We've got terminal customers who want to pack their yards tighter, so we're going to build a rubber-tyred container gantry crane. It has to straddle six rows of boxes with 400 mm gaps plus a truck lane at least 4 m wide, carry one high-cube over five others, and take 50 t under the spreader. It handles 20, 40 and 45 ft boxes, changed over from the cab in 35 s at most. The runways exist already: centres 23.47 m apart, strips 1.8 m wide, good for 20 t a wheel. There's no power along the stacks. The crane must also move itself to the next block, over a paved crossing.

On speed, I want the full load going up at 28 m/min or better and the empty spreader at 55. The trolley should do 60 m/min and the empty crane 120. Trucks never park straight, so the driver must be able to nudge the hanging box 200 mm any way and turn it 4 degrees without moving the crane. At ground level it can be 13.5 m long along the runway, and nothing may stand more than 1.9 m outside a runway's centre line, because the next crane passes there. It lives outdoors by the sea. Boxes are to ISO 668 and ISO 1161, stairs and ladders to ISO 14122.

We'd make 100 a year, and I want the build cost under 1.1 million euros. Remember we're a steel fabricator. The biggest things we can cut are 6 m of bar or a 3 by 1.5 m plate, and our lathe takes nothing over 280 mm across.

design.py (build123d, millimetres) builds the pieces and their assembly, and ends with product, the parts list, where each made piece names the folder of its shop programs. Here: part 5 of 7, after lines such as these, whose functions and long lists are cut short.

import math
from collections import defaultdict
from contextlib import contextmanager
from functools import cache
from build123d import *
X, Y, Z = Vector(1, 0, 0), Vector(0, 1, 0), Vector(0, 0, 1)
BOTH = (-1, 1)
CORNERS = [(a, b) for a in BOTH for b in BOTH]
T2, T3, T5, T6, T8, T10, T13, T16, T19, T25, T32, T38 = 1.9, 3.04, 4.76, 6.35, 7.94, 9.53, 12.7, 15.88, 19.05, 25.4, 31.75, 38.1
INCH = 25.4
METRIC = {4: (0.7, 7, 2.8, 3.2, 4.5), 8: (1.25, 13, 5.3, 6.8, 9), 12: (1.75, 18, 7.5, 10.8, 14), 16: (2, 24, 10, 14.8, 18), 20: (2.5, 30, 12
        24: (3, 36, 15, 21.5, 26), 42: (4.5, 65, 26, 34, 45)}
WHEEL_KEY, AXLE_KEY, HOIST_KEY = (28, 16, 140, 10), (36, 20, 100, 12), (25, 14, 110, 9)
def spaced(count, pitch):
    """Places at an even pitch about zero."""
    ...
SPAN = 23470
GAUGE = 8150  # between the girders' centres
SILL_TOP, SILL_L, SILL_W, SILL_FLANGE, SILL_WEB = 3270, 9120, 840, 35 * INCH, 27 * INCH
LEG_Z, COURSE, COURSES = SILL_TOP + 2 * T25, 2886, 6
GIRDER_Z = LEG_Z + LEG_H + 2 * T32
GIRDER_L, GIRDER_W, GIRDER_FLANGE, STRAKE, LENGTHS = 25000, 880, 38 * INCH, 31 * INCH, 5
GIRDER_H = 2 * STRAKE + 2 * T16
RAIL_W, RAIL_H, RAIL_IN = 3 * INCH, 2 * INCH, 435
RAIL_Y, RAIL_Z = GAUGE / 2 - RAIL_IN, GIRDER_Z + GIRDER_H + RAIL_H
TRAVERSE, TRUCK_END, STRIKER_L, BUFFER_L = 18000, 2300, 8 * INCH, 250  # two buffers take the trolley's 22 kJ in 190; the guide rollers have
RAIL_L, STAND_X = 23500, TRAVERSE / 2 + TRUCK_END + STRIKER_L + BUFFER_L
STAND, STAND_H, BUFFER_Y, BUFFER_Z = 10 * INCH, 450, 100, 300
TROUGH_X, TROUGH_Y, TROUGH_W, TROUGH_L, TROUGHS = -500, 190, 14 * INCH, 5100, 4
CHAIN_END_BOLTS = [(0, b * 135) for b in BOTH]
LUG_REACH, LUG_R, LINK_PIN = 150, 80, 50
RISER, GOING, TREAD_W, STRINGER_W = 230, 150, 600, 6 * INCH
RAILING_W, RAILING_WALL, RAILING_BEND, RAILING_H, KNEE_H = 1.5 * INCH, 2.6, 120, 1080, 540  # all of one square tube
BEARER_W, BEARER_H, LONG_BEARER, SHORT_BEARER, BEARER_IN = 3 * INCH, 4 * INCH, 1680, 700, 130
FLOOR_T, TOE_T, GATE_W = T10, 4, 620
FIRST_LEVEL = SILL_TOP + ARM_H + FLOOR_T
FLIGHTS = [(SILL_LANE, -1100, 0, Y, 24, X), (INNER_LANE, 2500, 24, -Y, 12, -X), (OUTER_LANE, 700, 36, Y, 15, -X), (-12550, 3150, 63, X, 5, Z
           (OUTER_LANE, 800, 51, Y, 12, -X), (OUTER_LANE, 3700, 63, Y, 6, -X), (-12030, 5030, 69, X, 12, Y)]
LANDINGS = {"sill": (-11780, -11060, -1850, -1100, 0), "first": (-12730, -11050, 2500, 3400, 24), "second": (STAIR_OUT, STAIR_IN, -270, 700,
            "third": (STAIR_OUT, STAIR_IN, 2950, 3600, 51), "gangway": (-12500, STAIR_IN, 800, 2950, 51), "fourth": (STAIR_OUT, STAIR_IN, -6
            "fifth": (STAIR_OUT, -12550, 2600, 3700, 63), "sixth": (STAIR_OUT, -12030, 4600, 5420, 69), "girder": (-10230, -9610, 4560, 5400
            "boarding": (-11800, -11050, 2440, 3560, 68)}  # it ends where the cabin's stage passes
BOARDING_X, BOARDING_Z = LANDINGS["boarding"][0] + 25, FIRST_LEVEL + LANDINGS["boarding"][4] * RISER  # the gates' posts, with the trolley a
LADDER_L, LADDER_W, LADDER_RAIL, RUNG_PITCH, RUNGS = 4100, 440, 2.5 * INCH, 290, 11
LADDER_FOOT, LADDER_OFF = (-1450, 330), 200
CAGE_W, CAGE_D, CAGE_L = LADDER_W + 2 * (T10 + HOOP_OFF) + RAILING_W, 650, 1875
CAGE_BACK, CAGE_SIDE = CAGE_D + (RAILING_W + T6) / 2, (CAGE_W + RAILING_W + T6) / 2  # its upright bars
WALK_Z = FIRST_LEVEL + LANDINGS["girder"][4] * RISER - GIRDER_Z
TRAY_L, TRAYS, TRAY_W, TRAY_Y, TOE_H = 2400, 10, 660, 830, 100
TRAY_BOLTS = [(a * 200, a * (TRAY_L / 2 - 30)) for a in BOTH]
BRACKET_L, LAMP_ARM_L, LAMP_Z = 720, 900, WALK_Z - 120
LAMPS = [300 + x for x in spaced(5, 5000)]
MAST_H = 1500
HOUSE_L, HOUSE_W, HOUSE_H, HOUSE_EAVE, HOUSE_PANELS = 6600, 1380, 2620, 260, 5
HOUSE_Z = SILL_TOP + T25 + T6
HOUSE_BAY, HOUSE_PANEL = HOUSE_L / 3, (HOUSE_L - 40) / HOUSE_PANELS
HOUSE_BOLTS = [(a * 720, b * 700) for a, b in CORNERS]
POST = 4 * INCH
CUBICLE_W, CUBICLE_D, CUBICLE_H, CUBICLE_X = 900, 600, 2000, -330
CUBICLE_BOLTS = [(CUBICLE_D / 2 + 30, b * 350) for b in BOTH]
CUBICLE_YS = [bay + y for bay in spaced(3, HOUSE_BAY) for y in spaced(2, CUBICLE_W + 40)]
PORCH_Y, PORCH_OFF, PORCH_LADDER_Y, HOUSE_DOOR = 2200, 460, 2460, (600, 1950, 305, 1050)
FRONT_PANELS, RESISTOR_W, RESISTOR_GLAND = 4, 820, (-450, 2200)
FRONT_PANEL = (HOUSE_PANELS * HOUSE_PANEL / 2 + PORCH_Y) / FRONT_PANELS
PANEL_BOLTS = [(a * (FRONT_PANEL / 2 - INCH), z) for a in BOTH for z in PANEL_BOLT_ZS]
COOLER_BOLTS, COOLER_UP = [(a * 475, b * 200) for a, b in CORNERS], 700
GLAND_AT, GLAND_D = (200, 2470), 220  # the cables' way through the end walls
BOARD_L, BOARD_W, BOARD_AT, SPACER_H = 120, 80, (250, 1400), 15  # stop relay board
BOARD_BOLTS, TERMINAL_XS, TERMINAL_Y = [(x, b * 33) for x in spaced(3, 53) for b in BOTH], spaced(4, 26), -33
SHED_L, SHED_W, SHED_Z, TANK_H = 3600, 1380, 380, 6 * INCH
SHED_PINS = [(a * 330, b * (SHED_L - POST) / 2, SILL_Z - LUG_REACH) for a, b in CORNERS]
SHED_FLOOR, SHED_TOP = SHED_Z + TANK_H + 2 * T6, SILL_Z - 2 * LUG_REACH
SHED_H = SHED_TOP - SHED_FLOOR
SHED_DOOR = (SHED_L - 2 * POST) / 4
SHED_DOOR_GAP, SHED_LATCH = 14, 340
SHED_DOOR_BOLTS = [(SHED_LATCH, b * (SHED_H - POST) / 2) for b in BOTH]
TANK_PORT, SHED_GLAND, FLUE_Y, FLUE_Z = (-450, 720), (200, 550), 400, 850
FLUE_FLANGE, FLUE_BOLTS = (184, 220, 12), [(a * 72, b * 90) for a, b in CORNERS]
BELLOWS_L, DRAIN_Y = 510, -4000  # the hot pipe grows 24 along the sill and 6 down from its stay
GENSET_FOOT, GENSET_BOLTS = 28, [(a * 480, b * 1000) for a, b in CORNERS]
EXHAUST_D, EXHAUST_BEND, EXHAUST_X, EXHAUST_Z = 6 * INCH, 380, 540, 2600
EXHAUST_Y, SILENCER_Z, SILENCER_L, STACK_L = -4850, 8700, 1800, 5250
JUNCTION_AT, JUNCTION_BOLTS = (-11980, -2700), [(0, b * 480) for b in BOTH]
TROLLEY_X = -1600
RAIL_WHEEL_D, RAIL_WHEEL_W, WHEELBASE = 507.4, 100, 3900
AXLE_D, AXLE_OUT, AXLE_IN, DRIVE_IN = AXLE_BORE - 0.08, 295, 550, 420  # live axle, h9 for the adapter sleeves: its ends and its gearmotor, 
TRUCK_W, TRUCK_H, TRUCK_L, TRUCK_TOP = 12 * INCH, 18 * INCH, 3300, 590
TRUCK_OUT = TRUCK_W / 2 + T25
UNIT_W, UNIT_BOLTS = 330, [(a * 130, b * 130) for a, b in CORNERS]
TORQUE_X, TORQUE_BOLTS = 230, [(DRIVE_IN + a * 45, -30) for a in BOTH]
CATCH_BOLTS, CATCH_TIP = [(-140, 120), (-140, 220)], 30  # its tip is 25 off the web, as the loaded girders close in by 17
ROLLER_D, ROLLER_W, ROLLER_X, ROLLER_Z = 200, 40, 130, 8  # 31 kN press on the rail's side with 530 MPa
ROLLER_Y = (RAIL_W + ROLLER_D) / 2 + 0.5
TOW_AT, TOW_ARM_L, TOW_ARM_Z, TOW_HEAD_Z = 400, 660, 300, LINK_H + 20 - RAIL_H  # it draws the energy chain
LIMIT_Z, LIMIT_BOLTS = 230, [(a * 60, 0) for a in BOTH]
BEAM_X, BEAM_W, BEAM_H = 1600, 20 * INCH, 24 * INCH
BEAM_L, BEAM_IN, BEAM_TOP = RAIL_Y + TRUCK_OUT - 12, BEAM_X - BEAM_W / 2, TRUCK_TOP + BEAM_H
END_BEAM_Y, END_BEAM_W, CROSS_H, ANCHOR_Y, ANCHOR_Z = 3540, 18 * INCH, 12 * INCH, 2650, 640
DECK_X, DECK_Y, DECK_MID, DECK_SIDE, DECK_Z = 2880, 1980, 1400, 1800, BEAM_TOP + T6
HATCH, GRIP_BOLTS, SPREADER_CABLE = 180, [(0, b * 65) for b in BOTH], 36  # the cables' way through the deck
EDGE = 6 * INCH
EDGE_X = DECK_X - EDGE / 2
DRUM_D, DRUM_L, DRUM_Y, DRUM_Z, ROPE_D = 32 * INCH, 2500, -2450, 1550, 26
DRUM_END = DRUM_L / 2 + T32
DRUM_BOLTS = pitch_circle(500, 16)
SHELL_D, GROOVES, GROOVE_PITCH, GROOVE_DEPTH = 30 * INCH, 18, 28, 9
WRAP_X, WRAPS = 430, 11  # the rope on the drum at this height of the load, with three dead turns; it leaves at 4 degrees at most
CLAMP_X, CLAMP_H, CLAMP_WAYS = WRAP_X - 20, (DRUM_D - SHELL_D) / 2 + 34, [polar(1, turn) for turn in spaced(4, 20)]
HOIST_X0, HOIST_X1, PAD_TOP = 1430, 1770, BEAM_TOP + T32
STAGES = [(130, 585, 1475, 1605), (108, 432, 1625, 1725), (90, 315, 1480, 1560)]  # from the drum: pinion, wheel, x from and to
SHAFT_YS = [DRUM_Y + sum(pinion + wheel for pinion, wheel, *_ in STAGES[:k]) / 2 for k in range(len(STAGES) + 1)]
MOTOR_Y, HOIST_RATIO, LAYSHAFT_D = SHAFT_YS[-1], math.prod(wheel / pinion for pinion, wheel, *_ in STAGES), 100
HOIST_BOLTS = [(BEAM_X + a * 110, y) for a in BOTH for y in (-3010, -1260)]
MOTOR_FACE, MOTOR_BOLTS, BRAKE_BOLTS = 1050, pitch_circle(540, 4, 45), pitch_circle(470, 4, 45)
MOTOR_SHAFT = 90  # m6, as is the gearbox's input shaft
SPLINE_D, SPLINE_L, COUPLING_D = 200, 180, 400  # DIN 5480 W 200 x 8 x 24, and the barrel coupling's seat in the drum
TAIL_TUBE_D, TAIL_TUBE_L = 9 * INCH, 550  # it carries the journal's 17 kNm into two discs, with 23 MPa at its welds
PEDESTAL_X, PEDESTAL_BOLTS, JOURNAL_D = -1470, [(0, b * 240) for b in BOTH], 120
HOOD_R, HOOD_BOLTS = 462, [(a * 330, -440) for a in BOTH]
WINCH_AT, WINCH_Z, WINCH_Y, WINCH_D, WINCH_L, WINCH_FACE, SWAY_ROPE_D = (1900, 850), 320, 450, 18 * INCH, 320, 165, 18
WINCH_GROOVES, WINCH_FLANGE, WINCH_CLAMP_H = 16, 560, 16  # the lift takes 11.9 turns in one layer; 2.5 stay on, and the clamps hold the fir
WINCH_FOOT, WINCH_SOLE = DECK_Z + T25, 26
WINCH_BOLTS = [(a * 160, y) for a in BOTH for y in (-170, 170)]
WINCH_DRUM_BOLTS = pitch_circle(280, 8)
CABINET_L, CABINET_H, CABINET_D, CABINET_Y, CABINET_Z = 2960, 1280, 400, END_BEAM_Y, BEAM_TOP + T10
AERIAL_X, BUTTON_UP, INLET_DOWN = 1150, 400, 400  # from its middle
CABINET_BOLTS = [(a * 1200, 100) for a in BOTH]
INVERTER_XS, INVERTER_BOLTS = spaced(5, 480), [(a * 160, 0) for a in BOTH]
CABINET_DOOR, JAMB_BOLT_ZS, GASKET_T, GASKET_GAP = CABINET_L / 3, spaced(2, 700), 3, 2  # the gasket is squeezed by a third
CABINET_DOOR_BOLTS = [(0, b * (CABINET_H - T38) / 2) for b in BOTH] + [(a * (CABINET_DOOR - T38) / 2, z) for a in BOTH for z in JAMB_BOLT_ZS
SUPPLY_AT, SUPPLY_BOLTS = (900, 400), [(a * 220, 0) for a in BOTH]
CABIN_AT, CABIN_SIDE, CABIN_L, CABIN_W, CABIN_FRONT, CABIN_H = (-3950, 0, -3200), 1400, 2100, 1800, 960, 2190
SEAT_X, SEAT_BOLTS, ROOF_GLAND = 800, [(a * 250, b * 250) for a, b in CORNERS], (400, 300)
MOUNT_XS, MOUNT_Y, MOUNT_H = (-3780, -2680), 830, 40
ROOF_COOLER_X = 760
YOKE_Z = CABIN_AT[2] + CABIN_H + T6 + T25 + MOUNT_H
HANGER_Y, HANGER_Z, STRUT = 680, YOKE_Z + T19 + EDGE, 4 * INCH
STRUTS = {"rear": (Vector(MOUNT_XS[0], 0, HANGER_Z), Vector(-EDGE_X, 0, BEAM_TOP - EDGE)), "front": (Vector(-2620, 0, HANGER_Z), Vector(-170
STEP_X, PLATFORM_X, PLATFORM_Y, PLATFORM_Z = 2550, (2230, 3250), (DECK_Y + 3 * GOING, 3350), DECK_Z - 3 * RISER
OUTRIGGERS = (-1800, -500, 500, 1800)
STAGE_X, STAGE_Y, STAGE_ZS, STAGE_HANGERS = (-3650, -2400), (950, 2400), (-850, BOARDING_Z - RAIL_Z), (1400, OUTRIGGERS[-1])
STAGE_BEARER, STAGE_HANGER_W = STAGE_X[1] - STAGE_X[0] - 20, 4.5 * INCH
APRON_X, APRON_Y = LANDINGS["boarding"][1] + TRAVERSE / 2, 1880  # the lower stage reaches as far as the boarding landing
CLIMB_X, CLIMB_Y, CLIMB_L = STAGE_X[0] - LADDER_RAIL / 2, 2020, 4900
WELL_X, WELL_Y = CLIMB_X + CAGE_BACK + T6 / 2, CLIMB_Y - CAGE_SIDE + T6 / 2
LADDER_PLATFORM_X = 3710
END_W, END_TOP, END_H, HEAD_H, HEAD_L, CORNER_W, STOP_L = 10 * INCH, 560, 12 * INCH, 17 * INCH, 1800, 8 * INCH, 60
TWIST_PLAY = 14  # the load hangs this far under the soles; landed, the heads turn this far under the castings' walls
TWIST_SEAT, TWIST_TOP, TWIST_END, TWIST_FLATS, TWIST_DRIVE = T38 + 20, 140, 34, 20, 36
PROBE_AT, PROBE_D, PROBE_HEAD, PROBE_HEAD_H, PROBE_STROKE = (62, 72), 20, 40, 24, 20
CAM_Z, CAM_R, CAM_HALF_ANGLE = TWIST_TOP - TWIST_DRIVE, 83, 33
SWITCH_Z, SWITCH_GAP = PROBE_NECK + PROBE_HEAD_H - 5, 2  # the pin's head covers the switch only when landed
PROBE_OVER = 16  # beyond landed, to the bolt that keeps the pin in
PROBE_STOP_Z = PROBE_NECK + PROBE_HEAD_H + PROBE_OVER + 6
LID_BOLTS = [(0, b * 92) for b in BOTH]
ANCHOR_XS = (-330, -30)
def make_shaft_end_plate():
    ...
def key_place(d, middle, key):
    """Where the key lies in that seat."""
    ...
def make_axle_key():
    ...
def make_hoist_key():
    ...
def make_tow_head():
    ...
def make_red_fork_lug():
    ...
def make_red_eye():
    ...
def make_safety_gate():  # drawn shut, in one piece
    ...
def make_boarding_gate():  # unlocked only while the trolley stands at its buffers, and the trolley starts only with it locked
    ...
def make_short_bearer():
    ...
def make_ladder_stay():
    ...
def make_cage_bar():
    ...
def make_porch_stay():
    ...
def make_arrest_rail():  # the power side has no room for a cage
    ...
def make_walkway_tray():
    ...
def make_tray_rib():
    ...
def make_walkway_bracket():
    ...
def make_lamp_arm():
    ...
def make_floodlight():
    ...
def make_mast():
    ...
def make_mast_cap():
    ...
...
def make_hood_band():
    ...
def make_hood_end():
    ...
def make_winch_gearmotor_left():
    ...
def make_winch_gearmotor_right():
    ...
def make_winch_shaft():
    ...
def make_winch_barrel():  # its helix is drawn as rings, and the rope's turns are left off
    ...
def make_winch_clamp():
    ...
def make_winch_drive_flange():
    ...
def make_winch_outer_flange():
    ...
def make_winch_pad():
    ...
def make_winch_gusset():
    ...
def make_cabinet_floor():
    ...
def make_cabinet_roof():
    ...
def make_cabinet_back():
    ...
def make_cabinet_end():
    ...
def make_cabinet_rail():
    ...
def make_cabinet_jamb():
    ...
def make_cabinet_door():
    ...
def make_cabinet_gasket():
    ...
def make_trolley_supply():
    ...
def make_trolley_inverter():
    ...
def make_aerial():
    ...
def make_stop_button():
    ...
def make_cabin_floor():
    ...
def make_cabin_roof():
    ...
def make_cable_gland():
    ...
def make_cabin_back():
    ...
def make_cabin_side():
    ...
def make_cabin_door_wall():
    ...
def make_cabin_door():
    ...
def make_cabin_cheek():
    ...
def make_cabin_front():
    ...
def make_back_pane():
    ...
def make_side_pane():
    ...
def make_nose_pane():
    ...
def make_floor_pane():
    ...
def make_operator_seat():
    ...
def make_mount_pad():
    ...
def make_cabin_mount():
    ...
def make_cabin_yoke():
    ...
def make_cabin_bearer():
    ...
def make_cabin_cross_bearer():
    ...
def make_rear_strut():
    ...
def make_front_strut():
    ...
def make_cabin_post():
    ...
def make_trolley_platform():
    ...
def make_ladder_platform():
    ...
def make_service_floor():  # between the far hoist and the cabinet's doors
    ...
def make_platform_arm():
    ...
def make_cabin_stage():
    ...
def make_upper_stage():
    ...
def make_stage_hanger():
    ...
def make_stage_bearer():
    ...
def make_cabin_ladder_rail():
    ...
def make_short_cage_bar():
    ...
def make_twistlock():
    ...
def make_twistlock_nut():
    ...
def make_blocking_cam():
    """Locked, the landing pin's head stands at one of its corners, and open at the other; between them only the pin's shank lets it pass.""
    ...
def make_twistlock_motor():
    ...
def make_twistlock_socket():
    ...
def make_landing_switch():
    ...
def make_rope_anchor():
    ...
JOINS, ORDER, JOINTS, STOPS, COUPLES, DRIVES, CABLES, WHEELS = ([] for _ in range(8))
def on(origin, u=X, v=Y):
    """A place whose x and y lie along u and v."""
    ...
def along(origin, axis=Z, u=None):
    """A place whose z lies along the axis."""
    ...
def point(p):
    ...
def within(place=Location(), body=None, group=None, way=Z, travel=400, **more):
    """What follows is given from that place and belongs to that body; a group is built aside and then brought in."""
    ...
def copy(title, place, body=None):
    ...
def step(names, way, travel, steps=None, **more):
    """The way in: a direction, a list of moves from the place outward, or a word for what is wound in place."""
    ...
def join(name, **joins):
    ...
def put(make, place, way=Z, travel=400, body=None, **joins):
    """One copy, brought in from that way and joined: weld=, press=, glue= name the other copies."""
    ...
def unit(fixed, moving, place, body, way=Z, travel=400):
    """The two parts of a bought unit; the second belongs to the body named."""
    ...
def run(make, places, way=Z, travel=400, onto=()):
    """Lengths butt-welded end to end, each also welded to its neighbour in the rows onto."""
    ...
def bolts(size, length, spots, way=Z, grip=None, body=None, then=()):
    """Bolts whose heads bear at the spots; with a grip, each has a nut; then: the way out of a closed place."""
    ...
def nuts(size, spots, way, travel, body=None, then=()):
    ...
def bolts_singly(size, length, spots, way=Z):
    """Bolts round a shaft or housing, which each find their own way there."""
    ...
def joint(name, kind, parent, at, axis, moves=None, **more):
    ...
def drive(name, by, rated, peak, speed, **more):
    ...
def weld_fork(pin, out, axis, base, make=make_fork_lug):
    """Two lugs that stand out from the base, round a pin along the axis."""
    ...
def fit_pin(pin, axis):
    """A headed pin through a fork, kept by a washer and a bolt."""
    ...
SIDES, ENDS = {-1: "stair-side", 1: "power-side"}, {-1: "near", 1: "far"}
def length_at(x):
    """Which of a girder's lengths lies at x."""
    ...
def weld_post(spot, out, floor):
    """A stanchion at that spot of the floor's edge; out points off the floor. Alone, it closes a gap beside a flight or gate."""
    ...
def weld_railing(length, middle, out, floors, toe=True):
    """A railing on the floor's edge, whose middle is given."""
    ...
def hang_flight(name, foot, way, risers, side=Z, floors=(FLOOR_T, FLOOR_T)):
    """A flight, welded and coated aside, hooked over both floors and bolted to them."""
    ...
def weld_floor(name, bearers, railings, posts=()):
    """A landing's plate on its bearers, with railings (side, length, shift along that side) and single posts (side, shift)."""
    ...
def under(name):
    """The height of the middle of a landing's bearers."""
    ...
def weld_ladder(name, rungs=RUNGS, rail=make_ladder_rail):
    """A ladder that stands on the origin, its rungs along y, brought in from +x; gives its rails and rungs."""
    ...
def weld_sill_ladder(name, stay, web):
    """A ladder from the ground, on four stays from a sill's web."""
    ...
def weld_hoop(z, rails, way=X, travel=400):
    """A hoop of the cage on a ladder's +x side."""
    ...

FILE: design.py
def fit_walkway(end, web, top):
    """Brackets, trays, railings and floodlights of one girder, in the girder's own frame."""
    trays = spaced(TRAYS, TRAY_L)[end > 0:]  # the stairs arrive in place of the far girder's first tray
    for x in [trays[0] - TRAY_L / 2] + [x + TRAY_L / 2 for x in trays]:
        put(make_walkway_bracket, on((x, (GIRDER_W + BRACKET_L) / 2, WALK_Z - 10 - T3 - 1.5 * INCH), Y, -X), Y, weld=web[length_at(x)])
    for x in LAMPS:
        put(make_lamp_arm, on((x * end, (GIRDER_W + LAMP_ARM_L) / 2, LAMP_Z - 1.5 * INCH), Y, -X), Y, weld=web[length_at(x * end)])
    for x in trays:
        weld_railing(2320, (x, GIRDER_FLANGE / 2, GIRDER_H), Y, [top[length_at(x - s)] for s in spaced(2, 1160)], toe=False)
    for a in BOTH:
        weld_railing(880, (a * (GIRDER_L / 2 - 70), 0, GIRDER_H), X * a, top[length_at(a * SPAN / 2)])
    if end > 0:
        weld_railing(2320, (trays[0] - TRAY_L, GIRDER_FLANGE / 2, GIRDER_H), Y, top[0], toe=False)
        with within(Pos(0, -GAUGE / 2, -GIRDER_Z)):
            x0, x1 = LANDINGS["girder"][:2]
            weld_floor("girder", [put(make_short_bearer, on((x, (GAUGE + GIRDER_W + SHORT_BEARER) / 2, under("girder")), Y, -X), Y, weld=web[0])
                    for x in (x0 + BEARER_IN, x1 - BEARER_IN)], [(Y, 480, 0)])
    else:
        foot = Vector(300 - GIRDER_L / 2, 400, GIRDER_H)
        put(make_mast_cap, Pos(foot + Z * (MAST_H + T16 / 2)), weld=put(make_mast, on(foot + Z * MAST_H / 2, Z, X), weld=top[0]))
        put(make_wind_gauge, Pos(foot + Z * (MAST_H + T16)))
    for k, x in enumerate(trays):
        with within(on((x, TRAY_Y, WALK_Z - 10), Y, -X)):
            with within(group=f"{ENDS[end]} walkway {k + 1}"):
                tray = put(make_walkway_tray, Pos(0, 0, -T3 / 2))
                for y in spaced(2, 1160):  # under the stanchions
                    put(make_tray_rib, on((0, y, -T3 - INCH), X, Z), -Z, weld=tray)
                weld_railing(2320, (TRAY_W / 2 - 10, 0, 0), X, tray, toe=False)
                if abs(x) == trays[-1]:  # across the walkway's end
                    out = Y * -math.copysign(1, x)
                    weld_railing(480, out * (TRAY_L / 2 - 2) - X * 45, out, tray)
            bolts(12, 20, [(u, v, 0) for u, v in TRAY_BOLTS])
    for x in LAMPS:
        with within(on((x * end, GIRDER_W / 2 + LAMP_ARM_L, LAMP_Z), Y, -X)):
            put(make_floodlight, Pos(), X)
            bolts(8, 14, [(-s, 0, 6) for s in (80, 130)], then=[Y * -400])


def hang_stairs():
    for k, (x, y, level, way, risers, side) in enumerate(FLIGHTS):
        hang_flight(f"flight {k + 1}", (x, y, FIRST_LEVEL + level * RISER), way, risers, side)


def weld_house_seats(low, webs, top):
    with within(Pos(SPAN / 2, 0, 0)):
        for bay in spaced(3, HOUSE_BAY):
            for _, y in HOUSE_BOLTS[:2]:
                put(make_house_bearer, Pos(0, bay + y, SILL_TOP + T25 / 2), weld=top[bay + y > 0])
        for pin in SHED_PINS:
            weld_fork(pin, -Z, Y, low[pin[1] > 0])
        put(make_exhaust_rest, on((0, -1100, 0), X, Z), -Z, weld=low[0])
        with within(Pos((SILL_W + LADDER_RAIL) / 2 + PORCH_OFF, PORCH_LADDER_Y, LADDER_FOOT[1])):
            _, rungs = weld_sill_ladder("porch ladder", make_porch_stay, webs[1][1])
            put(make_arrest_rail, Pos(INCH / 2, 0, 0), X, weld=rungs[::2])


def build_generator_house():
    middle = SHED_FLOOR + SHED_H / 2
    with within(Pos(SPAN / 2, 0, 0)):
        with within(group="generator house", way=-X, travel=1500):
            halves, tank = spaced(2, SHED_L / 2 + 10), SHED_Z + T6 + TANK_H / 2
            bottom = run(make_tank_plate, [Pos(0, y, SHED_Z + T6 / 2) for y in halves])
            sides = [put(make_tank_side, on((a * (SHED_W - T10) / 2, 0, tank), Y, Z), weld=bottom) for a in BOTH]
            ends = [put(make_tank_end, on((0, b * (SHED_L - T10) / 2, tank), X, Z), weld=[*sides, low]) for b, low in zip(BOTH, bottom)]
            for b, low in zip(BOTH, bottom):
                put(make_tank_baffle, on((0, b * GENSET_BOLTS[-1][1], tank), X, Z), weld=[*sides, low])
            floors = run(make_tank_top, [on((0, y, SHED_FLOOR - T6 / 2), X * b, Y * b) for b, y in zip(BOTH, halves)], onto=[ends, sides, sides[::-1]])
            headers, walls = [], []
            for b, floor in zip(BOTH, floors):
                y = b * (SHED_L - POST) / 2
                put(make_engine_bed, Pos(0, b * GENSET_BOLTS[-1][1], SHED_FLOOR + T25 / 2), weld=floor)
                posts = [put(make_shed_post, on((a * (SHED_W - POST) / 2, y, middle - POST / 2), Z, X), weld=floor) for a in BOTH]
                headers.append(put(make_shed_header, Pos(0, y, SHED_TOP - POST / 2), weld=posts))
                walls.append(put(make_shed_grille if b > 0 else make_shed_end, on((0, b * (SHED_L + T5) / 2, middle), X, Z), Y * b, weld=[*posts, floor]))
            for pin in SHED_PINS:
                put(make_red_eye, on(pin, Z, X), weld=headers[pin[1] > 0])
            rails = [put(make_shed_rail, on((a * (SHED_W / 2 - INCH), 0, SHED_TOP - POST / 2), Y * a, Z), X * a, weld=headers) for a in BOTH]
            sills = [put(make_shed_rail, on((a * (SHED_W / 2 - INCH), 0, SHED_FLOOR + POST / 2), Y * a, Z), X * a, weld=floors) for a in BOTH]
            x, y = TANK_PORT[0], halves[1] + TANK_PORT[1]
            put(make_filler_neck, Pos(-x, -y, SHED_FLOOR), weld=floors[0])
            put(make_tank_boss, Pos(x, y, SHED_FLOOR + T25 / 2), weld=floors[1])
            put(make_tank_fitting, Pos(x, y, SHED_FLOOR + T25))
            put(make_cable_transit, along((SHED_GLAND[0], -SHED_L / 2 - T5, middle + SHED_GLAND[1]), -Y), -Y, press=walls[0])
            put(make_generator_set, Pos(0, 0, SHED_FLOOR + T25), travel=2000)
            bolts(20, 50, [(x, y, SHED_FLOOR + T25 + GENSET_FOOT) for x, y in GENSET_BOLTS])
            with within(Pos(-EXHAUST_X, -FLUE_Y, SHED_FLOOR + T25 + FLUE_Z)):
                bellows = put(make_exhaust_bellows, Pos(), travel=1000)
                bolts(12, 30, [(x, y, FLUE_FLANGE[2]) for x, y in FLUE_BOLTS], then=[Z * 300, X * 30, Z * 700])
            for b in BOTH:
                put(make_shed_roof if b > 0 else make_shed_flue_roof, Pos(0, b * (SHED_L / 2 - POST) / 2, SHED_TOP + T3 / 2), weld=rails)
            for a, *frame in zip(BOTH, sills, rails):
                for y in spaced(4, SHED_DOOR):
                    with within(on((a * SHED_W / 2, y, middle), Y * a, Z)):
                        hinges = [put(make_door_hinge, Pos((SHED_DOOR_GAP - SHED_DOOR) / 2, v, 0), weld=rail) for (_, v), rail in zip(SHED_DOOR_BOLTS, frame)]
                        put(make_shed_door, Pos(0, 0, T3 / 2), weld=hinges)
                        bolts(8, 14, [(u, v, T3) for u, v in SHED_DOOR_BOLTS])
            elbow = put(make_exhaust_elbow, on((-EXHAUST_X, 0, 0), -Y, Z), travel=800, weld=bellows)
        for pin in SHED_PINS:
            fit_pin(pin, Y * math.copysign(1, -pin[1]))
    return elbow


def weld_exhaust(elbow, face):
    """The exhaust runs along the sill, round its end and up the near leg: fast at its foot, and guided above."""
    bracket = lambda make, z: put(make, Pos(0, EXHAUST_Y, z), -Y, weld=face[int((z - LEG_Z) // COURSE)])
    last = put(make_exhaust_bend, Pos(SPAN / 2, 0, EXHAUST_Z), -Y, weld=elbow)
    put(make_exhaust_drain, Pos(SPAN / 2 - EXHAUST_X, DRAIN_Y, EXHAUST_Z), -Z, 100, weld=last)
    last = put(make_exhaust_riser, on((SPAN / 2, EXHAUST_Y, 0), X, Z), X, weld=last)
    with within(Pos(SPAN / 2 + EXHAUST_X, 0, 0)):
        z = SILENCER_Z - STACK_L
        held = [last, bracket(make_exhaust_stay, z + 300)]
        for make in (make_exhaust_stack, make_silencer_end, make_silencer_shell, make_silencer_end, make_exhaust_stack, make_exhaust_stack):
            length = make().sizes.get("length", T5)
            z += length
            if make is make_exhaust_stack:
                bracket(make_exhaust_guide, z - 700)
            held = [put(make, on((0, EXHAUST_Y, z - length / 2), *((X, Y) if make is make_silencer_end else (Z, X))), Z, STACK_L, weld=held)]
        put(make_rain_cap, Pos(0, EXHAUST_Y, z), weld=held)


def fit_cooler(place, t, then=()):
    """An air conditioner, bolted through a sheet of that thickness; then: the nuts' way out of a closed place."""
    with within(place):
        put(make_air_conditioner, Pos())
        bolts(12, 30, [(x, y, 6) for x, y in COOLER_BOLTS])
        nuts(12, [(x, y, -t) for x, y in COOLER_BOLTS], -Z, 200, then=then)


def build_electrical_house():
    bays, panels = spaced(3, HOUSE_BAY), spaced(HOUSE_PANELS, HOUSE_PANEL)
    inner = HOUSE_PANELS * HOUSE_PANEL / 2
    room = (PORCH_Y - inner) / 2
    with within(Pos(SPAN / 2, 0, HOUSE_Z)):
        with within(group="electrical house", way=-X, travel=1600):
            floors = run(make_house_floor, [Pos(0, y, -T6 / 2) for y in bays])
            below = lambda y: floors[round(y / HOUSE_BAY) + 1]
            walls = run(make_house_wall, [Pos(0, y, 0) for y in panels], -X, onto=[[below(y) for y in panels]])
            upright = lambda y: put(make_house_post, on((HOUSE_W / 2 - INCH, y, HOUSE_H / 2), Z, -Y), X, weld=below(y))
            posts = [upright(room + y) for y in spaced(FRONT_PANELS - 1, FRONT_PANEL)]
            corners = [upright(y) for y in (POST / 2 - inner, inner - POST / 2, PORCH_Y - POST / 2)]
            partition = put(make_house_partition, on((0, PORCH_Y + T5 / 2, 0), X, Z), X, 1500, weld=[floors[-1], walls[-1], corners[-1]])
            put(make_house_door, on((0, PORCH_Y + T5, 0), X, Z), Y, weld=partition)
            ends = [put(make_house_end, on((0, b * (inner + T5 / 2), 0), X, Z), Y * b, weld=[below(b * inner), corner, wall])
                    for b, corner, wall in zip(BOTH, corners, walls[::4])]
            roofs = run(make_house_roof, [Pos(HOUSE_EAVE / 2 + 30, y, HOUSE_H + T3 / 2) for y in bays],
                    onto=[walls[::2], [posts[0], posts[1], partition], [ends[0], posts[2], ends[1]]])
            put(make_aerial_post, on((-330, -1300, HOUSE_H + T3), X, Z), weld=roofs[0])
            put(make_grab_rail, on((40 - HOUSE_W / 2, -inner - T5, 600), Z, -Y), -Y, weld=ends[0])
            for (x, z), y, b, wall in ((GLAND_AT, -inner, -1, ends[0]), (GLAND_AT, inner, 1, ends[1]), (GLAND_AT, PORCH_Y, 1, partition),
                    (RESISTOR_GLAND, PORCH_Y, 1, partition)):
                put(make_cable_transit, along((x, y + b * T5, z), Y * b, X * -b), Y * b, press=wall)
            with within(on((BOARD_AT[0], -inner, BOARD_AT[1]), -X, Z)):
                front = [Z * 300, X * -1000]
                for x, y in BOARD_BOLTS:
                    put(make_board_spacer, Pos(x, y, 0), front)
                put(make_stop_board, Pos(0, 0, SPACER_H), front)
                bolts(4, 8, [(x, y, SPACER_H + 1.6) for x, y in BOARD_BOLTS], then=front)
            cubicles = (make_control_cubicle, make_rectifier, make_gantry_inverter, make_hoist_inverter, make_hoist_inverter, make_brake_resistor)
            for make, y in zip(cubicles, CUBICLE_YS):
                door = [X * 20, Y * (PORCH_Y - FRONT_PANEL / 2 - y) * (y < PORCH_Y), X * 1500]  # in by the last panel, and along the wall
                put(make, Pos(CUBICLE_X, y, 0), door)
                bolts(12, 30, [(CUBICLE_X + u, y + v, 6) for u, v in CUBICLE_BOLTS], grip=6 + T6, then=door)
            put(make_safety_gate, on((HOUSE_W / 2 - 30, PORCH_Y + GATE_W + 25, 0), -Y, X), X, weld=floors[-1])
            for y in spaced(2, 120):
                weld_post((HOUSE_W / 2 + 15, inner - 220 + y, 0), X, floors[-1])
            for k, y in enumerate(spaced(FRONT_PANELS, FRONT_PANEL)):
                with within(on((HOUSE_W / 2, room + y, HOUSE_H / 2), Y, Z)):
                    if 0 < k < FRONT_PANELS - 1:
                        with within(group=f"cooled panel {k}"):
                            put(make_cooler_panel, Pos(0, 0, T3 / 2))
                            fit_cooler(Pos(0, COOLER_UP, T3), T3)
                    else:
                        put(make_house_panel, Pos(0, 0, T3 / 2))
                    bolts(8, 14, [(u, v, T3) for u, v in PANEL_BOLTS])
        bolts(16, 40, [(x, bay + y, 0) for bay in bays for x, y in HOUSE_BOLTS])


def fit_junction_cabinet():
    with within(Pos(*JUNCTION_AT, SILL_TOP + T32)):
        put(make_junction_cabinet, Pos(), -X)
        bolts(16, 40, [(x, y, 12) for x, y in JUNCTION_BOLTS])

def weld_trolley_frame():
    """Trucks, main beams, deck, pads, cabin hanger and platforms, as one weldment."""
    trucks, cheeks, tips, strikers = {}, {}, {}, {}
    for b in BOTH:
        trucks[b] = put(make_truck_beam, Pos(0, b * RAIL_Y, TRUCK_TOP - TRUCK_H / 2))
        for a in BOTH:
            cheeks[a, b] = [put(make_truck_cheek, on((a * WHEELBASE / 2, b * (RAIL_Y + c * (TRUCK_OUT - T25 / 2)), RAIL_WHEEL_D / 2), X * a, Z), Y * b * c,
                    weld=trucks[b]) for c in BOTH]
            tips[a, b] = put(make_truck_end, on((a * (TRUCK_END - T19 / 2), b * RAIL_Y, 0), Y * b, Z), X * a, weld=cheeks[a, b])
            for c, cheek in zip(BOTH, cheeks[a, b]):
                put(make_thrust_block, on((a * WHEELBASE / 2, b * (RAIL_Y + c * (TRUCK_OUT + T25 / 2)), (RAIL_WHEEL_D + UNIT_W) / 2 + INCH), X, Z), Y * b * c,
                        weld=cheek)
            put(make_wheel_cover, Pos(a * (TRUCK_END - 220), b * RAIL_Y, TRUCK_TOP + T10 / 2), weld=cheeks[a, b])
            put(make_torque_arm, on((a * (WHEELBASE / 2 + TORQUE_X + T19 / 2), b * RAIL_Y, RAIL_WHEEL_D / 2), Y * -b, Z), Y * -b, weld=cheeks[a, b][0])
            if b > 0:
                put(make_roller_bracket, on((a * TRUCK_END, RAIL_Y, ROLLER_Z + T38 / 2), X * a, Y), X * a, weld=tips[a, b])
            root = Vector(a * TRUCK_END, b * (RAIL_Y + BUFFER_Y), BUFFER_Z - RAIL_H)
            strikers[a, b] = put(make_striker, on(root + X * a * STRIKER_L / 2, Y, X), X * a, weld=tips[a, b])
    put(make_tow_arm, on((TOW_AT, RAIL_Y + (TRUCK_W + TOW_ARM_L) / 2, TOW_ARM_Z), Y, -X), Y, weld=trucks[1])
    beams = {}
    for a, b in CORNERS:
        place = on((a * BEAM_X, b * BEAM_L / 2, BEAM_TOP - BEAM_H / 2), Y * -a, X * a)
        beams[a, b] = put(make_main_beam_left if a != b else make_main_beam_right, place, weld=[trucks[b], *cheeks[a, b]] + [beams.get((a, -1))] * (b > 0))
        put(make_beam_cap, on((a * BEAM_X, b * (BEAM_L + T10 / 2), BEAM_TOP - BEAM_H / 2), X, Z), Y * b, weld=beams[a, b])
    crossing = {}
    for b in BOTH:
        pair = [beams[a, b] for a in BOTH]
        put(make_end_cross_beam, Pos(0, b * END_BEAM_Y, BEAM_TOP - CROSS_H / 2), weld=pair)
        anchor = put(make_cross_beam, Pos(0, b * ANCHOR_Y, ANCHOR_Z + CROSS_H / 2), -Z, weld=pair)
        crossing[b] = [put(make_cross_beam, Pos(0, b * y, BEAM_TOP - CROSS_H / 2), weld=pair) for y in (650, 1850)]
        for x in ANCHOR_XS:  # the lugs stand across the beam, from web to web
            weld_fork((-b * x, b * ANCHOR_Y, ANCHOR_Z - LUG_REACH), -Z, X, anchor, make_red_fork_lug)
    edges, arms, decks, middles = {}, {}, {}, []
    for a in BOTH:
        arms[a] = {y: put(make_outrigger, Pos(a * (DECK_X - EDGE + BEAM_X + BEAM_W / 2) / 2, y, BEAM_TOP - EDGE / 2), X * a,
                weld=beams[a, int(math.copysign(1, y))]) for y in OUTRIGGERS + STAGE_HANGERS[:a < 0]}
        edges[a] = put(make_edge_beam, on((a * EDGE_X, 0, BEAM_TOP - EDGE / 2), Y, X), X * a, weld=arms[a].values())
    with within(group="cabin hanger", way=-Z):
        bearers = [put(make_cabin_bearer, Pos(sum(MOUNT_XS) / 2, b * HANGER_Y, HANGER_Z - EDGE / 2)) for b in BOTH]
        for x in MOUNT_XS:
            put(make_cabin_yoke, on((x, 0, YOKE_Z + T19 / 2), Y, -X), -Z, weld=bearers)
        cross = put(make_cabin_cross_bearer, on((-EDGE_X, 0, HANGER_Z - EDGE / 2), Y, X), weld=bearers)
        for b, bearer in zip(BOTH, bearers):
            put(make_cabin_post, on((-EDGE_X, b * 300, (HANGER_Z + BEAM_TOP - EDGE) / 2), Z, X), weld=[cross, edges[-1]])
            for make, (low, high), head in zip((make_rear_strut, make_front_strut), STRUTS.values(), (edges[-1], beams[-1, b])):
                put(make, on((low + high) / 2 + Y * b * HANGER_Y, high - low, X), weld=[bearer, head])
    for a, b in CORNERS:
        corner = on((0, 0, DECK_Z - T6 / 2), X * a, Y * b)
        middles.append(put(make_deck_plate, corner, weld=[beams[a, b], *crossing[b]]))
        decks[a, b] = put(make_side_deck_plate, corner, weld=[beams[a, b], edges[a]])
        put(make_winch_pad, on((a * WINCH_AT[0], b * WINCH_AT[1], WINCH_FOOT - T25 / 2), (a, b, 0), (a, -b, 0)), weld=decks[a, b])
        put(make_winch_gusset, on((a * (BEAM_X + BEAM_W / 2), b * (WINCH_AT[1] - 40), BEAM_TOP), X * a, Z), -Z, 700, weld=[beams[a, b], decks[a, b]])
        if a != b:
            put(make_gearbox_pad, on((0, 0, BEAM_TOP + T32 / 2), X * a, Y * a), weld=beams[a, b])
        else:
            put(make_pedestal_pad, Pos(-a * PEDESTAL_X, -b * DRUM_Y, BEAM_TOP + T32 / 2), weld=beams[a, b])
        weld_railing(1900, (a * DECK_X, b * DECK_Y / 2 - b * 20, DECK_Z), X * a, decks[a, b])
        weld_post((a * 2090, b * DECK_Y, DECK_Z), Y * b, decks[a, b])
    put(make_cable_hanger, Pos(0, 0, DECK_Z + T13 / 2), weld=middles)
    put(make_service_floor, Pos(0, 0, BEAM_TOP + FLOOR_T / 2), weld=[beams[a, 1] for a in BOTH])
    floors = {corner: weld_platform(*corner, cheeks[corner][0]) for corner in CORNERS}
    weld_stages([arms[-1][y] for y in STAGE_HANGERS], floors[-1, 1])
    return strikers


def weld_platform(a, b, cheek):
    """The platform at a corner of the trolley; the one at which the cabin's ladder arrives is longer, and has a gate."""
    ladder = a < 0 < b
    make, bearer, reach, rail = (make_ladder_platform, make_stage_bearer, LADDER_PLATFORM_X, 1400) if ladder else (make_trolley_platform, make_short_bearer, PLATFORM_X[1], 880)
    x, z = a * (PLATFORM_X[0] + 10), PLATFORM_Z - FLOOR_T - BEARER_H
    arm = put(make_platform_arm, on((x, b * (RAIL_Y - TRUCK_OUT - make_platform_arm().sizes["length"] / 2), z - BEARER_W / 2), Y, X), X * a, weld=cheek)
    bearers = [put(bearer, Pos(x + a * (bearer().sizes["length"] - BEARER_W) / 2, b * y, z + BEARER_H / 2), X * a, weld=arm)
            for y in (PLATFORM_Y[0] + BEARER_IN, PLATFORM_Y[1] - BEARER_IN)]
    floor = put(make, on((0, 0, PLATFORM_Z - FLOOR_T / 2), X * a, Y * b), weld=bearers)
    weld_railing(700, (a * reach, b * (sum(PLATFORM_Y) / 2 - 20), PLATFORM_Z), X * a, floor)
    weld_railing(rail, (a * (PLATFORM_X[0] + 10 + rail / 2), b * PLATFORM_Y[1], PLATFORM_Z), Y * b, floor)
    if ladder:
        put(make_safety_gate, Pos(STAGE_X[0] + 10, PLATFORM_Y[0] + 20, PLATFORM_Z), -Y, weld=floor)
    else:
        weld_post((a * (reach - 210), b * PLATFORM_Y[0], PLATFORM_Z), Y * -b, floor)
    return floor


def weld_stages(outriggers, platform_floor):
    """The two stages beside the cabin, each hanger under an outrigger of its own, and the ladder up to the platform."""
    (x0, x1), (y0, y1), (high, low) = STAGE_X, STAGE_Y, STAGE_ZS
    middle = BEAM_TOP - EDGE - make_stage_hanger().sizes["length"] / 2
    hangers = [put(make_stage_hanger, on((x1 + EDGE / 2, y, middle), Z, X), -Z, weld=arm) for y, arm in zip(STAGE_HANGERS, outriggers)]
    stages = []
    full = [(make_stage_bearer, x1 - STAGE_BEARER / 2, y) for y in STAGE_HANGERS]
    short = make_short_bearer, WELL_X + 20 + SHORT_BEARER / 2, STAGE_HANGERS[1] + (STAGE_HANGER_W + BEARER_W) / 2  # it ends at the well
    railings = {"upper": [(1200, x1, (y0 + y1) / 2, X), (1200, (x0 + x1) / 2, y0, -Y), (480, x0, y0 + 370, -X), (480, x1 - 340, y1, Y)],
                "lower": [(700, x1, y0 + 370, X), (480, APRON_X, (APRON_Y + y1) / 2, X), (700, x0, y0 + 370, -X), (700, x0 + 480, y1, Y)]}
    for name, z, make, row in (("upper", high, make_upper_stage, [full[0], short]), ("lower", low, make_cabin_stage, full)):
        bearers = [put(bearer, Pos(x, y, z - FLOOR_T - BEARER_H / 2), -X, weld=hanger) for (bearer, x, y), hanger in zip(row, hangers)]
        with within(group=name + " stage", way=-X, travel=1800):
            stages.append(put(make, Pos(0, 0, z - FLOOR_T / 2)))
            for length, x, y, out in railings[name]:
                weld_railing(length, (x, y, z), out, stages[-1])
        join(stages[-1], weld=bearers)
    upper, lower = stages
    with within(on((CLIMB_X, CLIMB_Y, low - 50), -X, -Y)):
        rails = weld_ladder("cabin ladder", 14, make_cabin_ladder_rail)[0][::-1]
    with within(Pos(CLIMB_X, CLIMB_Y, 0)):
        for b, rail in zip(BOTH, rails):
            put(make_ladder_stay, on(((LADDER_RAIL + LADDER_OFF) / 2, b * (LADDER_W + T10) / 2, low + LADDER_RAIL / 2), X, Z), travel=100, weld=[rail, lower])
        hoops = [weld_hoop(z - RAILING_W / 2, rails, Z, CLIMB_L) for z in (high, PLATFORM_Z)]
        join(hoops[0], weld=upper)
        for b, x in zip(BOTH, (200, 420)):
            put(make_short_cage_bar, on((CAGE_BACK, b * 130, (high - RAILING_W + PLATFORM_Z) / 2), Z, Y), travel=CLIMB_L, weld=hoops)
            bars = run(make_cage_bar, [on((x, CAGE_SIDE, low + CAGE_L + z), Z, X) for z in spaced(2, CAGE_L)], travel=CLIMB_L, onto=[[lower, hoops[0]]])
            join(bars[1], weld=hoops[1])
        put(make_ladder_stay, on((0, (LADDER_W + LADDER_OFF) / 2 + T10, PLATFORM_Z + LADDER_RAIL / 2), Y, Z), weld=[rails[1], platform_floor])
    put(make_safety_gate, on((x0 + 10 + GATE_W, WELL_Y - 22, high), -X, -Y), weld=upper)
    put(make_boarding_gate, Pos(BOARDING_X + TRAVERSE / 2, y1 - 80, low), Y, weld=lower)


def fit_rail_wheel(n, a, b):
    name = f"trolley wheel {n}"
    with within(along((a * WHEELBASE / 2, b * RAIL_Y, RAIL_WHEEL_D / 2), Y * -b, X * a)):
        down = -Y * a * b
        with within(body=name, group=name + " on its axle", way=down, travel=500):
            axle = put(make_live_axle, on((0, 0, (AXLE_IN - AXLE_OUT) / 2), Z, X))
            put(make_axle_key, key_place(AXLE_D, 0, AXLE_KEY), X)
            wheel = put(make_rail_wheel, on((0, 0, 0), Z, X), -Z, press=axle)
        for c in BOTH:
            join(unit(make_axle_bearing, make_axle_bearing_ring, along((0, 0, c * TRUCK_OUT), Z * c), name, Z * c)[1], press=axle)
            bolts(24, 70, [(x, y, c * (TRUCK_OUT + 30)) for x, y in UNIT_BOLTS], Z * c, then=[Z * c * 400])
        put(make_axle_key, key_place(AXLE_D, DRIVE_IN, AXLE_KEY), X, 30, name)
        gearmotor = unit(make_trolley_gearmotor, make_trolley_drive_sleeve, Pos(), name, [Z * 270, down * 600, X * -600, down * 1000])
        bolts(20, 50, [X * (TORQUE_X + T19) + Z * u - down * v for u, v in TORQUE_BOLTS], X)
    joint(name, "hinge", "trolley", (a * WHEELBASE / 2, b * RAIL_Y, RAIL_WHEEL_D / 2), Y)
    rail = (b > 0) * LENGTHS + int((b * (TROLLEY_X + a * WHEELBASE / 2) / RAIL_L + 0.5) * LENGTHS) + 1
    COUPLES.append({"follows": name, "drive": "trolley", "between": [wheel, f"Trolley rail-{rail}"], "friction": True})
    return gearmotor


def fit_hoist(n):
    drum, rotor = f"drum {n}", f"hoist rotor {n}"
    train = drum, f"slow layshaft {n}", f"fast layshaft {n}", rotor
    slow, fast = along((0, DRUM_Y, DRUM_Z), X, Z), along((0, MOTOR_Y, DRUM_Z), X, Z)
    tail = on((PEDESTAL_X, DRUM_Y, DRUM_Z), -Y, Z)
    with within(group=f"hoist unit {n}"):
        makes = make_hoist_output_shaft, make_slow_layshaft, make_fast_layshaft, make_hoist_input_shaft
        shafts = [copy(make.title, along((0, y, DRUM_Z), X, Z), name) for make, y, name in zip(makes, SHAFT_YS, train)]
        step([copy(make_hoist_gearbox.title, Pos()), *shafts], Z, 400)
        with within(slow, drum):
            put(make_drum_coupling, Pos(0, 0, DRUM_END), -Z)
            bolts(24, 50, [Z * (DRUM_END + 35 - SPLINE_L - T13)], -Z)
            with within(group=f"rope drum {n}", way=-Z):
                shell = put(make_drum_shell, on((0, 0, 0), Z, -Y))
                with within(along((0, 0, -DRUM_END), -Z), group=f"drum tail {n}", travel=TAIL_TUBE_L):
                    tube = put(make_drum_tail_tube, on((0, 0, 20 - TAIL_TUBE_L / 2), Z, X))
                    discs = [put(make_drum_inner_disc, Pos(0, 0, 55 - TAIL_TUBE_L), -Z, weld=tube), put(make_drum_tail_disc, Pos(0, 0, -T32 / 2), weld=tube)]
                    journal = put(make_drum_journal, Pos(), weld=tube)
                join(shell, weld=discs)  # the inner one through the shell's open end
                put(make_drum_drive_disc, Pos(0, 0, DRUM_END - T32 / 2), weld=shell)
                sleeves = []
                for a in BOTH:
                    sleeves.append(put(make_drum_sleeve, on(Z * a * WRAP_X, X * a, Y), Y, 500, weld=shell))
                    put(make_drum_sleeve, on(Z * a * WRAP_X, X * -a, -Y), -Y, 500, weld=[shell, sleeves[-1]])
                for a, sleeve in zip(BOTH, sleeves):
                    put(make_rope_wraps, along((0, 0, a * WRAP_X), Z * a), "wound", linked=sleeve)
                    for out in (Vector(-u, v) for u, v in CLAMP_WAYS):
                        foot = out * SHELL_D / 2 + Z * a * CLAMP_X
                        put(make_rope_clamp, along(foot, out, Z * a), out)
                        with within(along(foot, out, Z * a)):
                            bolts(20, 90, [Z * CLAMP_H])
            bolts_singly(24, 70, [(x, y, DRUM_END + 35) for x, y in DRUM_BOLTS])
        with within(tail):
            join(unit(make_drum_pedestal, make_drum_bearing_ring, Pos(), drum)[1], press=journal)
            unit(make_drum_limit_switch, make_encoder_shaft, Pos(0, 0, 65), drum)
            bolts(12, 30, [(a * 135, 0, 75) for a in BOTH])
        with within(fast):
            put(make_hoist_key, key_place(MOTOR_SHAFT, MOTOR_FACE + 270, HOIST_KEY), X, 30, rotor)
            with within(Pos(0, 0, MOTOR_FACE), group=f"hoist motor {n}", way=-Z):
                hoist_motor = unit(make_hoist_motor, make_hoist_rotor, Pos(), rotor)
                put(make_hoist_key, key_place(MOTOR_SHAFT, 100, HOIST_KEY), X, 30, rotor)
                put(make_hoist_coupling, Pos(), body=rotor, press=[hoist_motor[1], shafts[-1]])
            bolts_singly(20, 60, [(x, y, MOTOR_FACE - 30) for x, y in MOTOR_BOLTS], -Z)
            put(make_hoist_key, key_place(MOTOR_SHAFT, HOIST_X1 + 80, HOIST_KEY), X, 30, rotor)
            join(unit(make_hoist_brake, make_hoist_brake_disc, Pos(0, 0, HOIST_X1), rotor)[1], press=shafts[-1])
            bolts(20, 60, [(x, y, HOIST_X1 + 30) for x, y in BRAKE_BOLTS])
    bolts(24, 70, [(x, y, PAD_TOP + 45) for x, y in HOIST_BOLTS + [(PEDESTAL_X, DRUM_Y + y) for _, y in PEDESTAL_BOLTS]])
    with within(on((0, DRUM_Y, DRUM_Z), Y, Z)):
        with within(group=f"drum hood {n}", way=Y, travel=1000):
            hood = put(make_drum_hood, Pos())
            for a in BOTH:
                put(make_hood_end, Pos(0, 0, a * (BEAM_IN - T5 / 2)), Z * a, weld=hood)
            for x in spaced(3, 420):
                put(make_hood_band, Pos(0, 0, x), Y, weld=hood)
        for a in BOTH:
            for u, v in HOOD_BOLTS:
                bolts(12, 20, [(u, v, a * (BEAM_IN - T5))], Z * -a, then=[X * -u, Y * -800])
    for name, y in zip(train, SHAFT_YS):
        joint(name, "hinge", "trolley", (BEAM_X, y, DRUM_Z), X)
    for k, (pinion, wheel, *_) in enumerate(STAGES):
        COUPLES.append({"follows": train[k + 1], "drive": train[k], "ratio": -wheel / pinion, "between": [shafts[k + 1], shafts[k]], "unit": True})
    drive(drum, hoist_motor, 66000, 132000, 282)  # 1093 Nm x 63 x 0.96, twice that at peak; each drum carries half of the load, 65 kNm; 31 m/min loaded, 62 empty


def fit_winch(n, a, b):
    name, hand = f"sway winch {n}", -a * b
    with within(along((a * WINCH_AT[0], b * WINCH_AT[1], WINCH_FOOT), Z, Vector(a, b, 0))):
        shaft = along((0, hand * WINCH_Y, WINCH_Z), X)
        with within(group=name + " unit"):
            gearmotor = [copy((make_winch_gearmotor_left if hand > 0 else make_winch_gearmotor_right).title, Pos()), copy(make_winch_shaft.title, shaft, name)]
            step(gearmotor, Z, 400)
            with within(shaft * Pos(0, 0, WINCH_FACE), name):
                with within(group=name + " drum"):
                    tube = put(make_winch_barrel, Pos(0, 0, T19), weld=put(make_winch_drive_flange, Pos(0, 0, T19 / 2)))
                    put(make_winch_outer_flange, Pos(0, 0, T19 + WINCH_L + T10 / 2), weld=tube)
                    for out in (Vector(*way) for way in CLAMP_WAYS[1:3]):
                        with within(along(out * (WINCH_D / 2 + 6) + Z * (T19 + 20), out, Z)):
                            put(make_winch_clamp, Pos())
                            bolts(12, 30, [Z * WINCH_CLAMP_H])
                bolts(20, 50, [(x, y, T19) for x, y in WINCH_DRUM_BOLTS])
        for x, y in WINCH_BOLTS:
            bolts(20, 50, [(x, y, WINCH_SOLE)], then=[X * 2 * x] if x > 0 else [X * -100, Y * y, Z * 700])
        joint(name, "hinge", "trolley", (WINCH_FACE, hand * WINCH_Y, WINCH_Z), X * hand)
        drive(name, gearmotor, 9540, 19000, 250)  # 143 Nm x 71 x 0.94, 40 kN in the rope; it follows the empty spreader at twice its base speed
        return point((WINCH_FACE + T19 + 10.5 * WINCH_L / WINCH_GROOVES, hand * (WINCH_Y - (WINCH_D + SWAY_ROPE_D) / 2), WINCH_Z))


def fit_cabinet():
    middle, doors = CABINET_H / 2, spaced(3, CABINET_DOOR)
    with within(Pos(0, CABINET_Y, CABINET_Z)):
        with within(group="trolley cabinet"):
            floor = put(make_cabinet_floor, Pos(0, 0, -T10 / 2))
            back = put(make_cabinet_back, on((0, (CABINET_D - T3) / 2, middle), X, Z), weld=floor)
            ends = [put(make_cabinet_end, on((a * (CABINET_L + T5) / 2, 0, middle), Y, Z), X * a, weld=[floor, back]) for a in BOTH]
            roof = put(make_cabinet_roof, Pos(0, 0, CABINET_H + T5 / 2), weld=[back, *ends])
            rails = [put(make_cabinet_rail, on((0, (T8 - CABINET_D) / 2, middle + z), X, Z), -Y, weld=[sheet, *ends])
                    for (_, z), sheet in zip(CABINET_DOOR_BOLTS, (floor, roof))]
            for x in (door + a * (CABINET_DOOR - T38) / 2 for door in doors for a in BOTH):
                put(make_cabinet_jamb, on((x, (T8 - CABINET_D) / 2, middle), Z, -X), -Y, weld=rails)
            fit_cooler(on((0, CABINET_D / 2, middle), -X, Z), T3, [X * 100, Z * -400])
            with within(on((SUPPLY_AT[0], CABINET_D / 2 - T3, middle + SUPPLY_AT[1]), X, Z)):
                put(make_trolley_supply, Pos(), travel=500)
                bolts(12, 30, [(x, y, 6) for x, y in SUPPLY_BOLTS], grip=6 + T3)
            for a, end, make in zip(BOTH, ends, (make_cable_transit, make_outlet_transit)):
                put(make_aerial, Pos(a * AERIAL_X, 0, CABINET_H + T5))
                put(make, along((a * (CABINET_L / 2 + T5), 0, middle - INLET_DOWN), X * a, Y * a), X * a, press=end)
            nuts(12, [(a * AERIAL_X, 0, CABINET_H) for a in BOTH], -Z, 300)
            put(make_stop_button, along((-CABINET_L / 2 - T5, 0, middle + BUTTON_UP), -X), -X)
            nuts(12, [(-CABINET_L / 2, 0, middle + BUTTON_UP)], X, 300)
        bolts(12, 30, [(x, y, 0) for x, y in CABINET_BOLTS], then=[Z * 50, Y * -500])
        for x in INVERTER_XS[1::2] + INVERTER_XS[::2]:  # first those behind the jambs, by the middle door
            put(make_trolley_inverter, Pos(x, 0, 0), [Z * 50, X * -x * (x in INVERTER_XS[1::2]), Y * -500])
            bolts(8, 14, [(x + u, v, 6) for u, v in INVERTER_BOLTS], then=[Z * 50, Y * -500])
        for x in doors:
            with within(on((x, -CABINET_D / 2, middle), X, Z)):
                put(make_cabinet_gasket, Pos(0, 0, GASKET_T / 2), travel=100, glue=rails)
                put(make_cabinet_door, Pos(0, 0, GASKET_GAP + T2 / 2), travel=100)
                bolts(8, 14, [(u, v, GASKET_GAP + T2) for u, v in CABINET_DOOR_BOLTS], then=[Z * 100, Y * 1500])


def hang_cabin():
    roof_top = CABIN_AT[2] + CABIN_H + T6
    mounts = [(x, b * MOUNT_Y) for x in MOUNT_XS for b in BOTH]
    with within(group="cabin", way=-Z):
        with within(Pos(CABIN_AT)):
            floors = run(make_cabin_floor, [on((0, 0, -T6 / 2), X, Y * b) for b in BOTH])
            walls = [(make_cabin_front, make_nose_pane, (CABIN_L, 0), X, floors)]
            for b, floor in zip(BOTH, floors):
                nose = Vector((CABIN_W - CABIN_FRONT) / 2, b * (CABIN_L - CABIN_SIDE)).normalized()
                walls += [(make_cabin_back, make_back_pane, (0, b * (CABIN_W / 2 - T3) / 2), -X, [floor]),
                          (make_cabin_cheek, make_nose_pane, ((CABIN_L + CABIN_SIDE) / 2, b * (CABIN_W + CABIN_FRONT) / 4), nose, [floor]),
                          (*((make_cabin_side, make_side_pane) if b < 0 else (make_cabin_door_wall, make_cabin_door)), (CABIN_SIDE / 2, b * CABIN_W / 2),
                                  Y * b, [floor])]
            sheets = [put(make, on(Vector(*middle) - out * T3 / 2, out.cross(Z), Z), out, weld=floor) for make, _, middle, out, floor in walls]
            put(make_operator_seat, Pos(SEAT_X, 0, 0), travel=CABIN_H)  # it goes through the door in three parts, after the painting
            bolts(12, 30, [(SEAT_X + x, y, 8) for x, y in SEAT_BOLTS], grip=8 + T6, then=[X * 800, Z * CABIN_H])
            roofs = run(make_cabin_roof, [on((0, 0, CABIN_H + T6 / 2), X, Y * b) for b in BOTH],
                    onto=[sheets[:1] * 2, sheets[1::3], sheets[2::3], sheets[3::3]])
            for k in (1, 4):
                join(sheets[k + 2], weld=sheets[k])
        for x, y in mounts:
            put(make_mount_pad, Pos(x, y, roof_top + T25 / 2), weld=roofs[y > 0])
        with within(Pos(CABIN_AT)):
            for b in BOTH:
                put(make_cable_gland, Pos(ROOF_GLAND[0], b * ROOF_GLAND[1], CABIN_H + T6), travel=20)
            fit_cooler(on((ROOF_COOLER_X, 0, CABIN_H + T6), Y, -X), T6, [Z * -600, X * -2000])
            put(make_floor_pane, Pos(0, 0, 15), [Z * 1300, X * -950, Y * -1500], glue=floors)
            for (_, pane, middle, out, _), sheet in zip(walls, sheets):  # the door's frame is bonded like a pane, and the door drawn shut in it
                put(pane, on(Vector(*middle) + out * (15 if pane is make_cabin_door else 4), out.cross(Z), Z), out, glue=sheet)
        for x, y in mounts:
            put(make_cabin_mount, Pos(x, y, roof_top + T25))
    for x, y in mounts:  # the upper rubbers carry the cabin, the lower ones steady it
        put(make_cabin_mount, Pos(x, y, YOKE_Z + T19))
        put(make_shaft_end_plate, Pos(x, y, YOKE_Z + T19 + MOUNT_H + T13 / 2))
    head, ceiling = YOKE_Z + T19 + MOUNT_H + T13, roof_top - T6
    bolts(24, 200, [(x, y, head) for x, y in mounts], grip=head - ceiling)
    nuts(24, [(x, y, ceiling - METRIC[24][3]) for x, y in mounts], -Z, 40)  # lock nuts


def build_trolley():
    with within(Pos(TROLLEY_X, 0, RAIL_Z), "trolley"):
        reach = [-TRAVERSE / 2 - TROLLEY_X, TRAVERSE / 2 - TROLLEY_X]
        joint("trolley", "slide", "portal", (0, 0, 0), X, range=reach, lifts_off=True)  # its weight keeps it down, and it lifts only 3 before the catches hold
        with within(group="trolley"):
            with within(group="trolley frame"):
                strikers = weld_trolley_frame()
            gearmotors = [fit_rail_wheel(n + 1, *corner) for n, corner in enumerate(CORNERS)]
            for a, b in CORNERS:
                put(make_guide_roller, Pos(a * (TRUCK_END + ROLLER_X), RAIL_Y + b * ROLLER_Y, ROLLER_Z), -Z)
            with within(Pos(TOW_AT, GAUGE / 2 + TROUGH_Y, 0)):
                put(make_tow_head, Pos(0, 0, TOW_HEAD_Z), -Z)
                bolts(12, 60, [(x, y, TOW_ARM_Z + T38 / 2) for x, y in CHAIN_END_BOLTS])
            with within(on((0, RAIL_Y + TRUCK_W / 2, LIMIT_Z), -X, Z)):
                put(make_trolley_limit_switch, Pos())
                bolts(12, 20, [(x, y, 6) for x, y in LIMIT_BOLTS])
            put(make_cable_grip, Pos(0, 0, DECK_Z + T13))
            bolts(12, 30, [(x, y, DECK_Z + T13 + 12) for x, y in GRIP_BOLTS])
            fit_cabinet()
            for n in (1, 2):
                with within(Rot(0, 0, 180 * (n - 1))):
                    fit_hoist(n)
            winches = {corner: fit_winch(n + 1, *corner) for n, corner in enumerate(CORNERS)}
            for n, (a, b) in enumerate(CORNERS):
                hang_flight(f"trolley steps {n + 1}", (a * STEP_X, b * PLATFORM_Y[0], PLATFORM_Z), Y * -b, 3, floors=(FLOOR_T, T6))
            for b in BOTH:
                for x in ANCHOR_XS:
                    pin = (-b * x, b * ANCHOR_Y, ANCHOR_Z - LUG_REACH)
                    put(make_rope_anchor, on(pin, Z, Y), -Z)
                    fit_pin(pin, X)
            hang_cabin()
        for a, b in CORNERS:
            put(make_lift_off_catch, on((a * (TRUCK_END + T19 / 2), b * RAIL_Y, 0), Y * b, Z), Y * -b, 100)
            bolts(16, 40, [(a * (TRUCK_END + T19), b * (RAIL_Y + y), z) for y, z in CATCH_BOLTS], X * a)
    STOPS.extend({"joint": "trolley", "at": at, "between": [strikers[a, -1], buffer]} for at, a, buffer in zip(reach, BOTH, ("Buffer-2", "Buffer-1")))
    drive("trolley", gearmotors[0], 25000, 50000, 1167)
    return winches


def fit_corner(n, a, end):
    """Twistlock, landing pin and their drive and switch, in the corner housing on side a."""
    lock, probe = f"twistlock {n}", f"landing pin {n}"
    spot = (a * PROBE_AT[0], PROBE_AT[1], 0)
    put(make_twistlock, Pos(), -Z, body=lock)
    put(make_twistlock_nut, Pos(0, 0, TWIST_SEAT), travel=600, body=lock)
    put(make_blocking_cam, on(Z * (CAM_Z + T10 / 2), X * a, Y), [Z * 100, X * -a * 25, Z * 500], body=lock)
    put(make_landing_switch, along((spot[0], END_W / 2, SWITCH_Z), Y), Y)
    bolts(12, 60, [(spot[0], END_W / 2, PROBE_STOP_Z)], Y)
    gearmotor = unit(make_twistlock_motor, make_twistlock_socket, Pos(), lock, travel=600)
    bolts(12, 30, [(x, y, END_TOP + T13 + 10) for x, y in LID_BOLTS])
    joint(lock, "hinge", end, (0, 0, 0), Z * a, range=[0, 90], after={probe: -TWIST_PLAY})
    joint(probe, "slide", end, spot, -Z, range=[-TWIST_PLAY - PROBE_OVER, PROBE_STROKE - TWIST_PLAY], holds_by="load")  # the casting lifts it, and it drops by its weight
    drive(lock, gearmotor, 150, 300, 90)
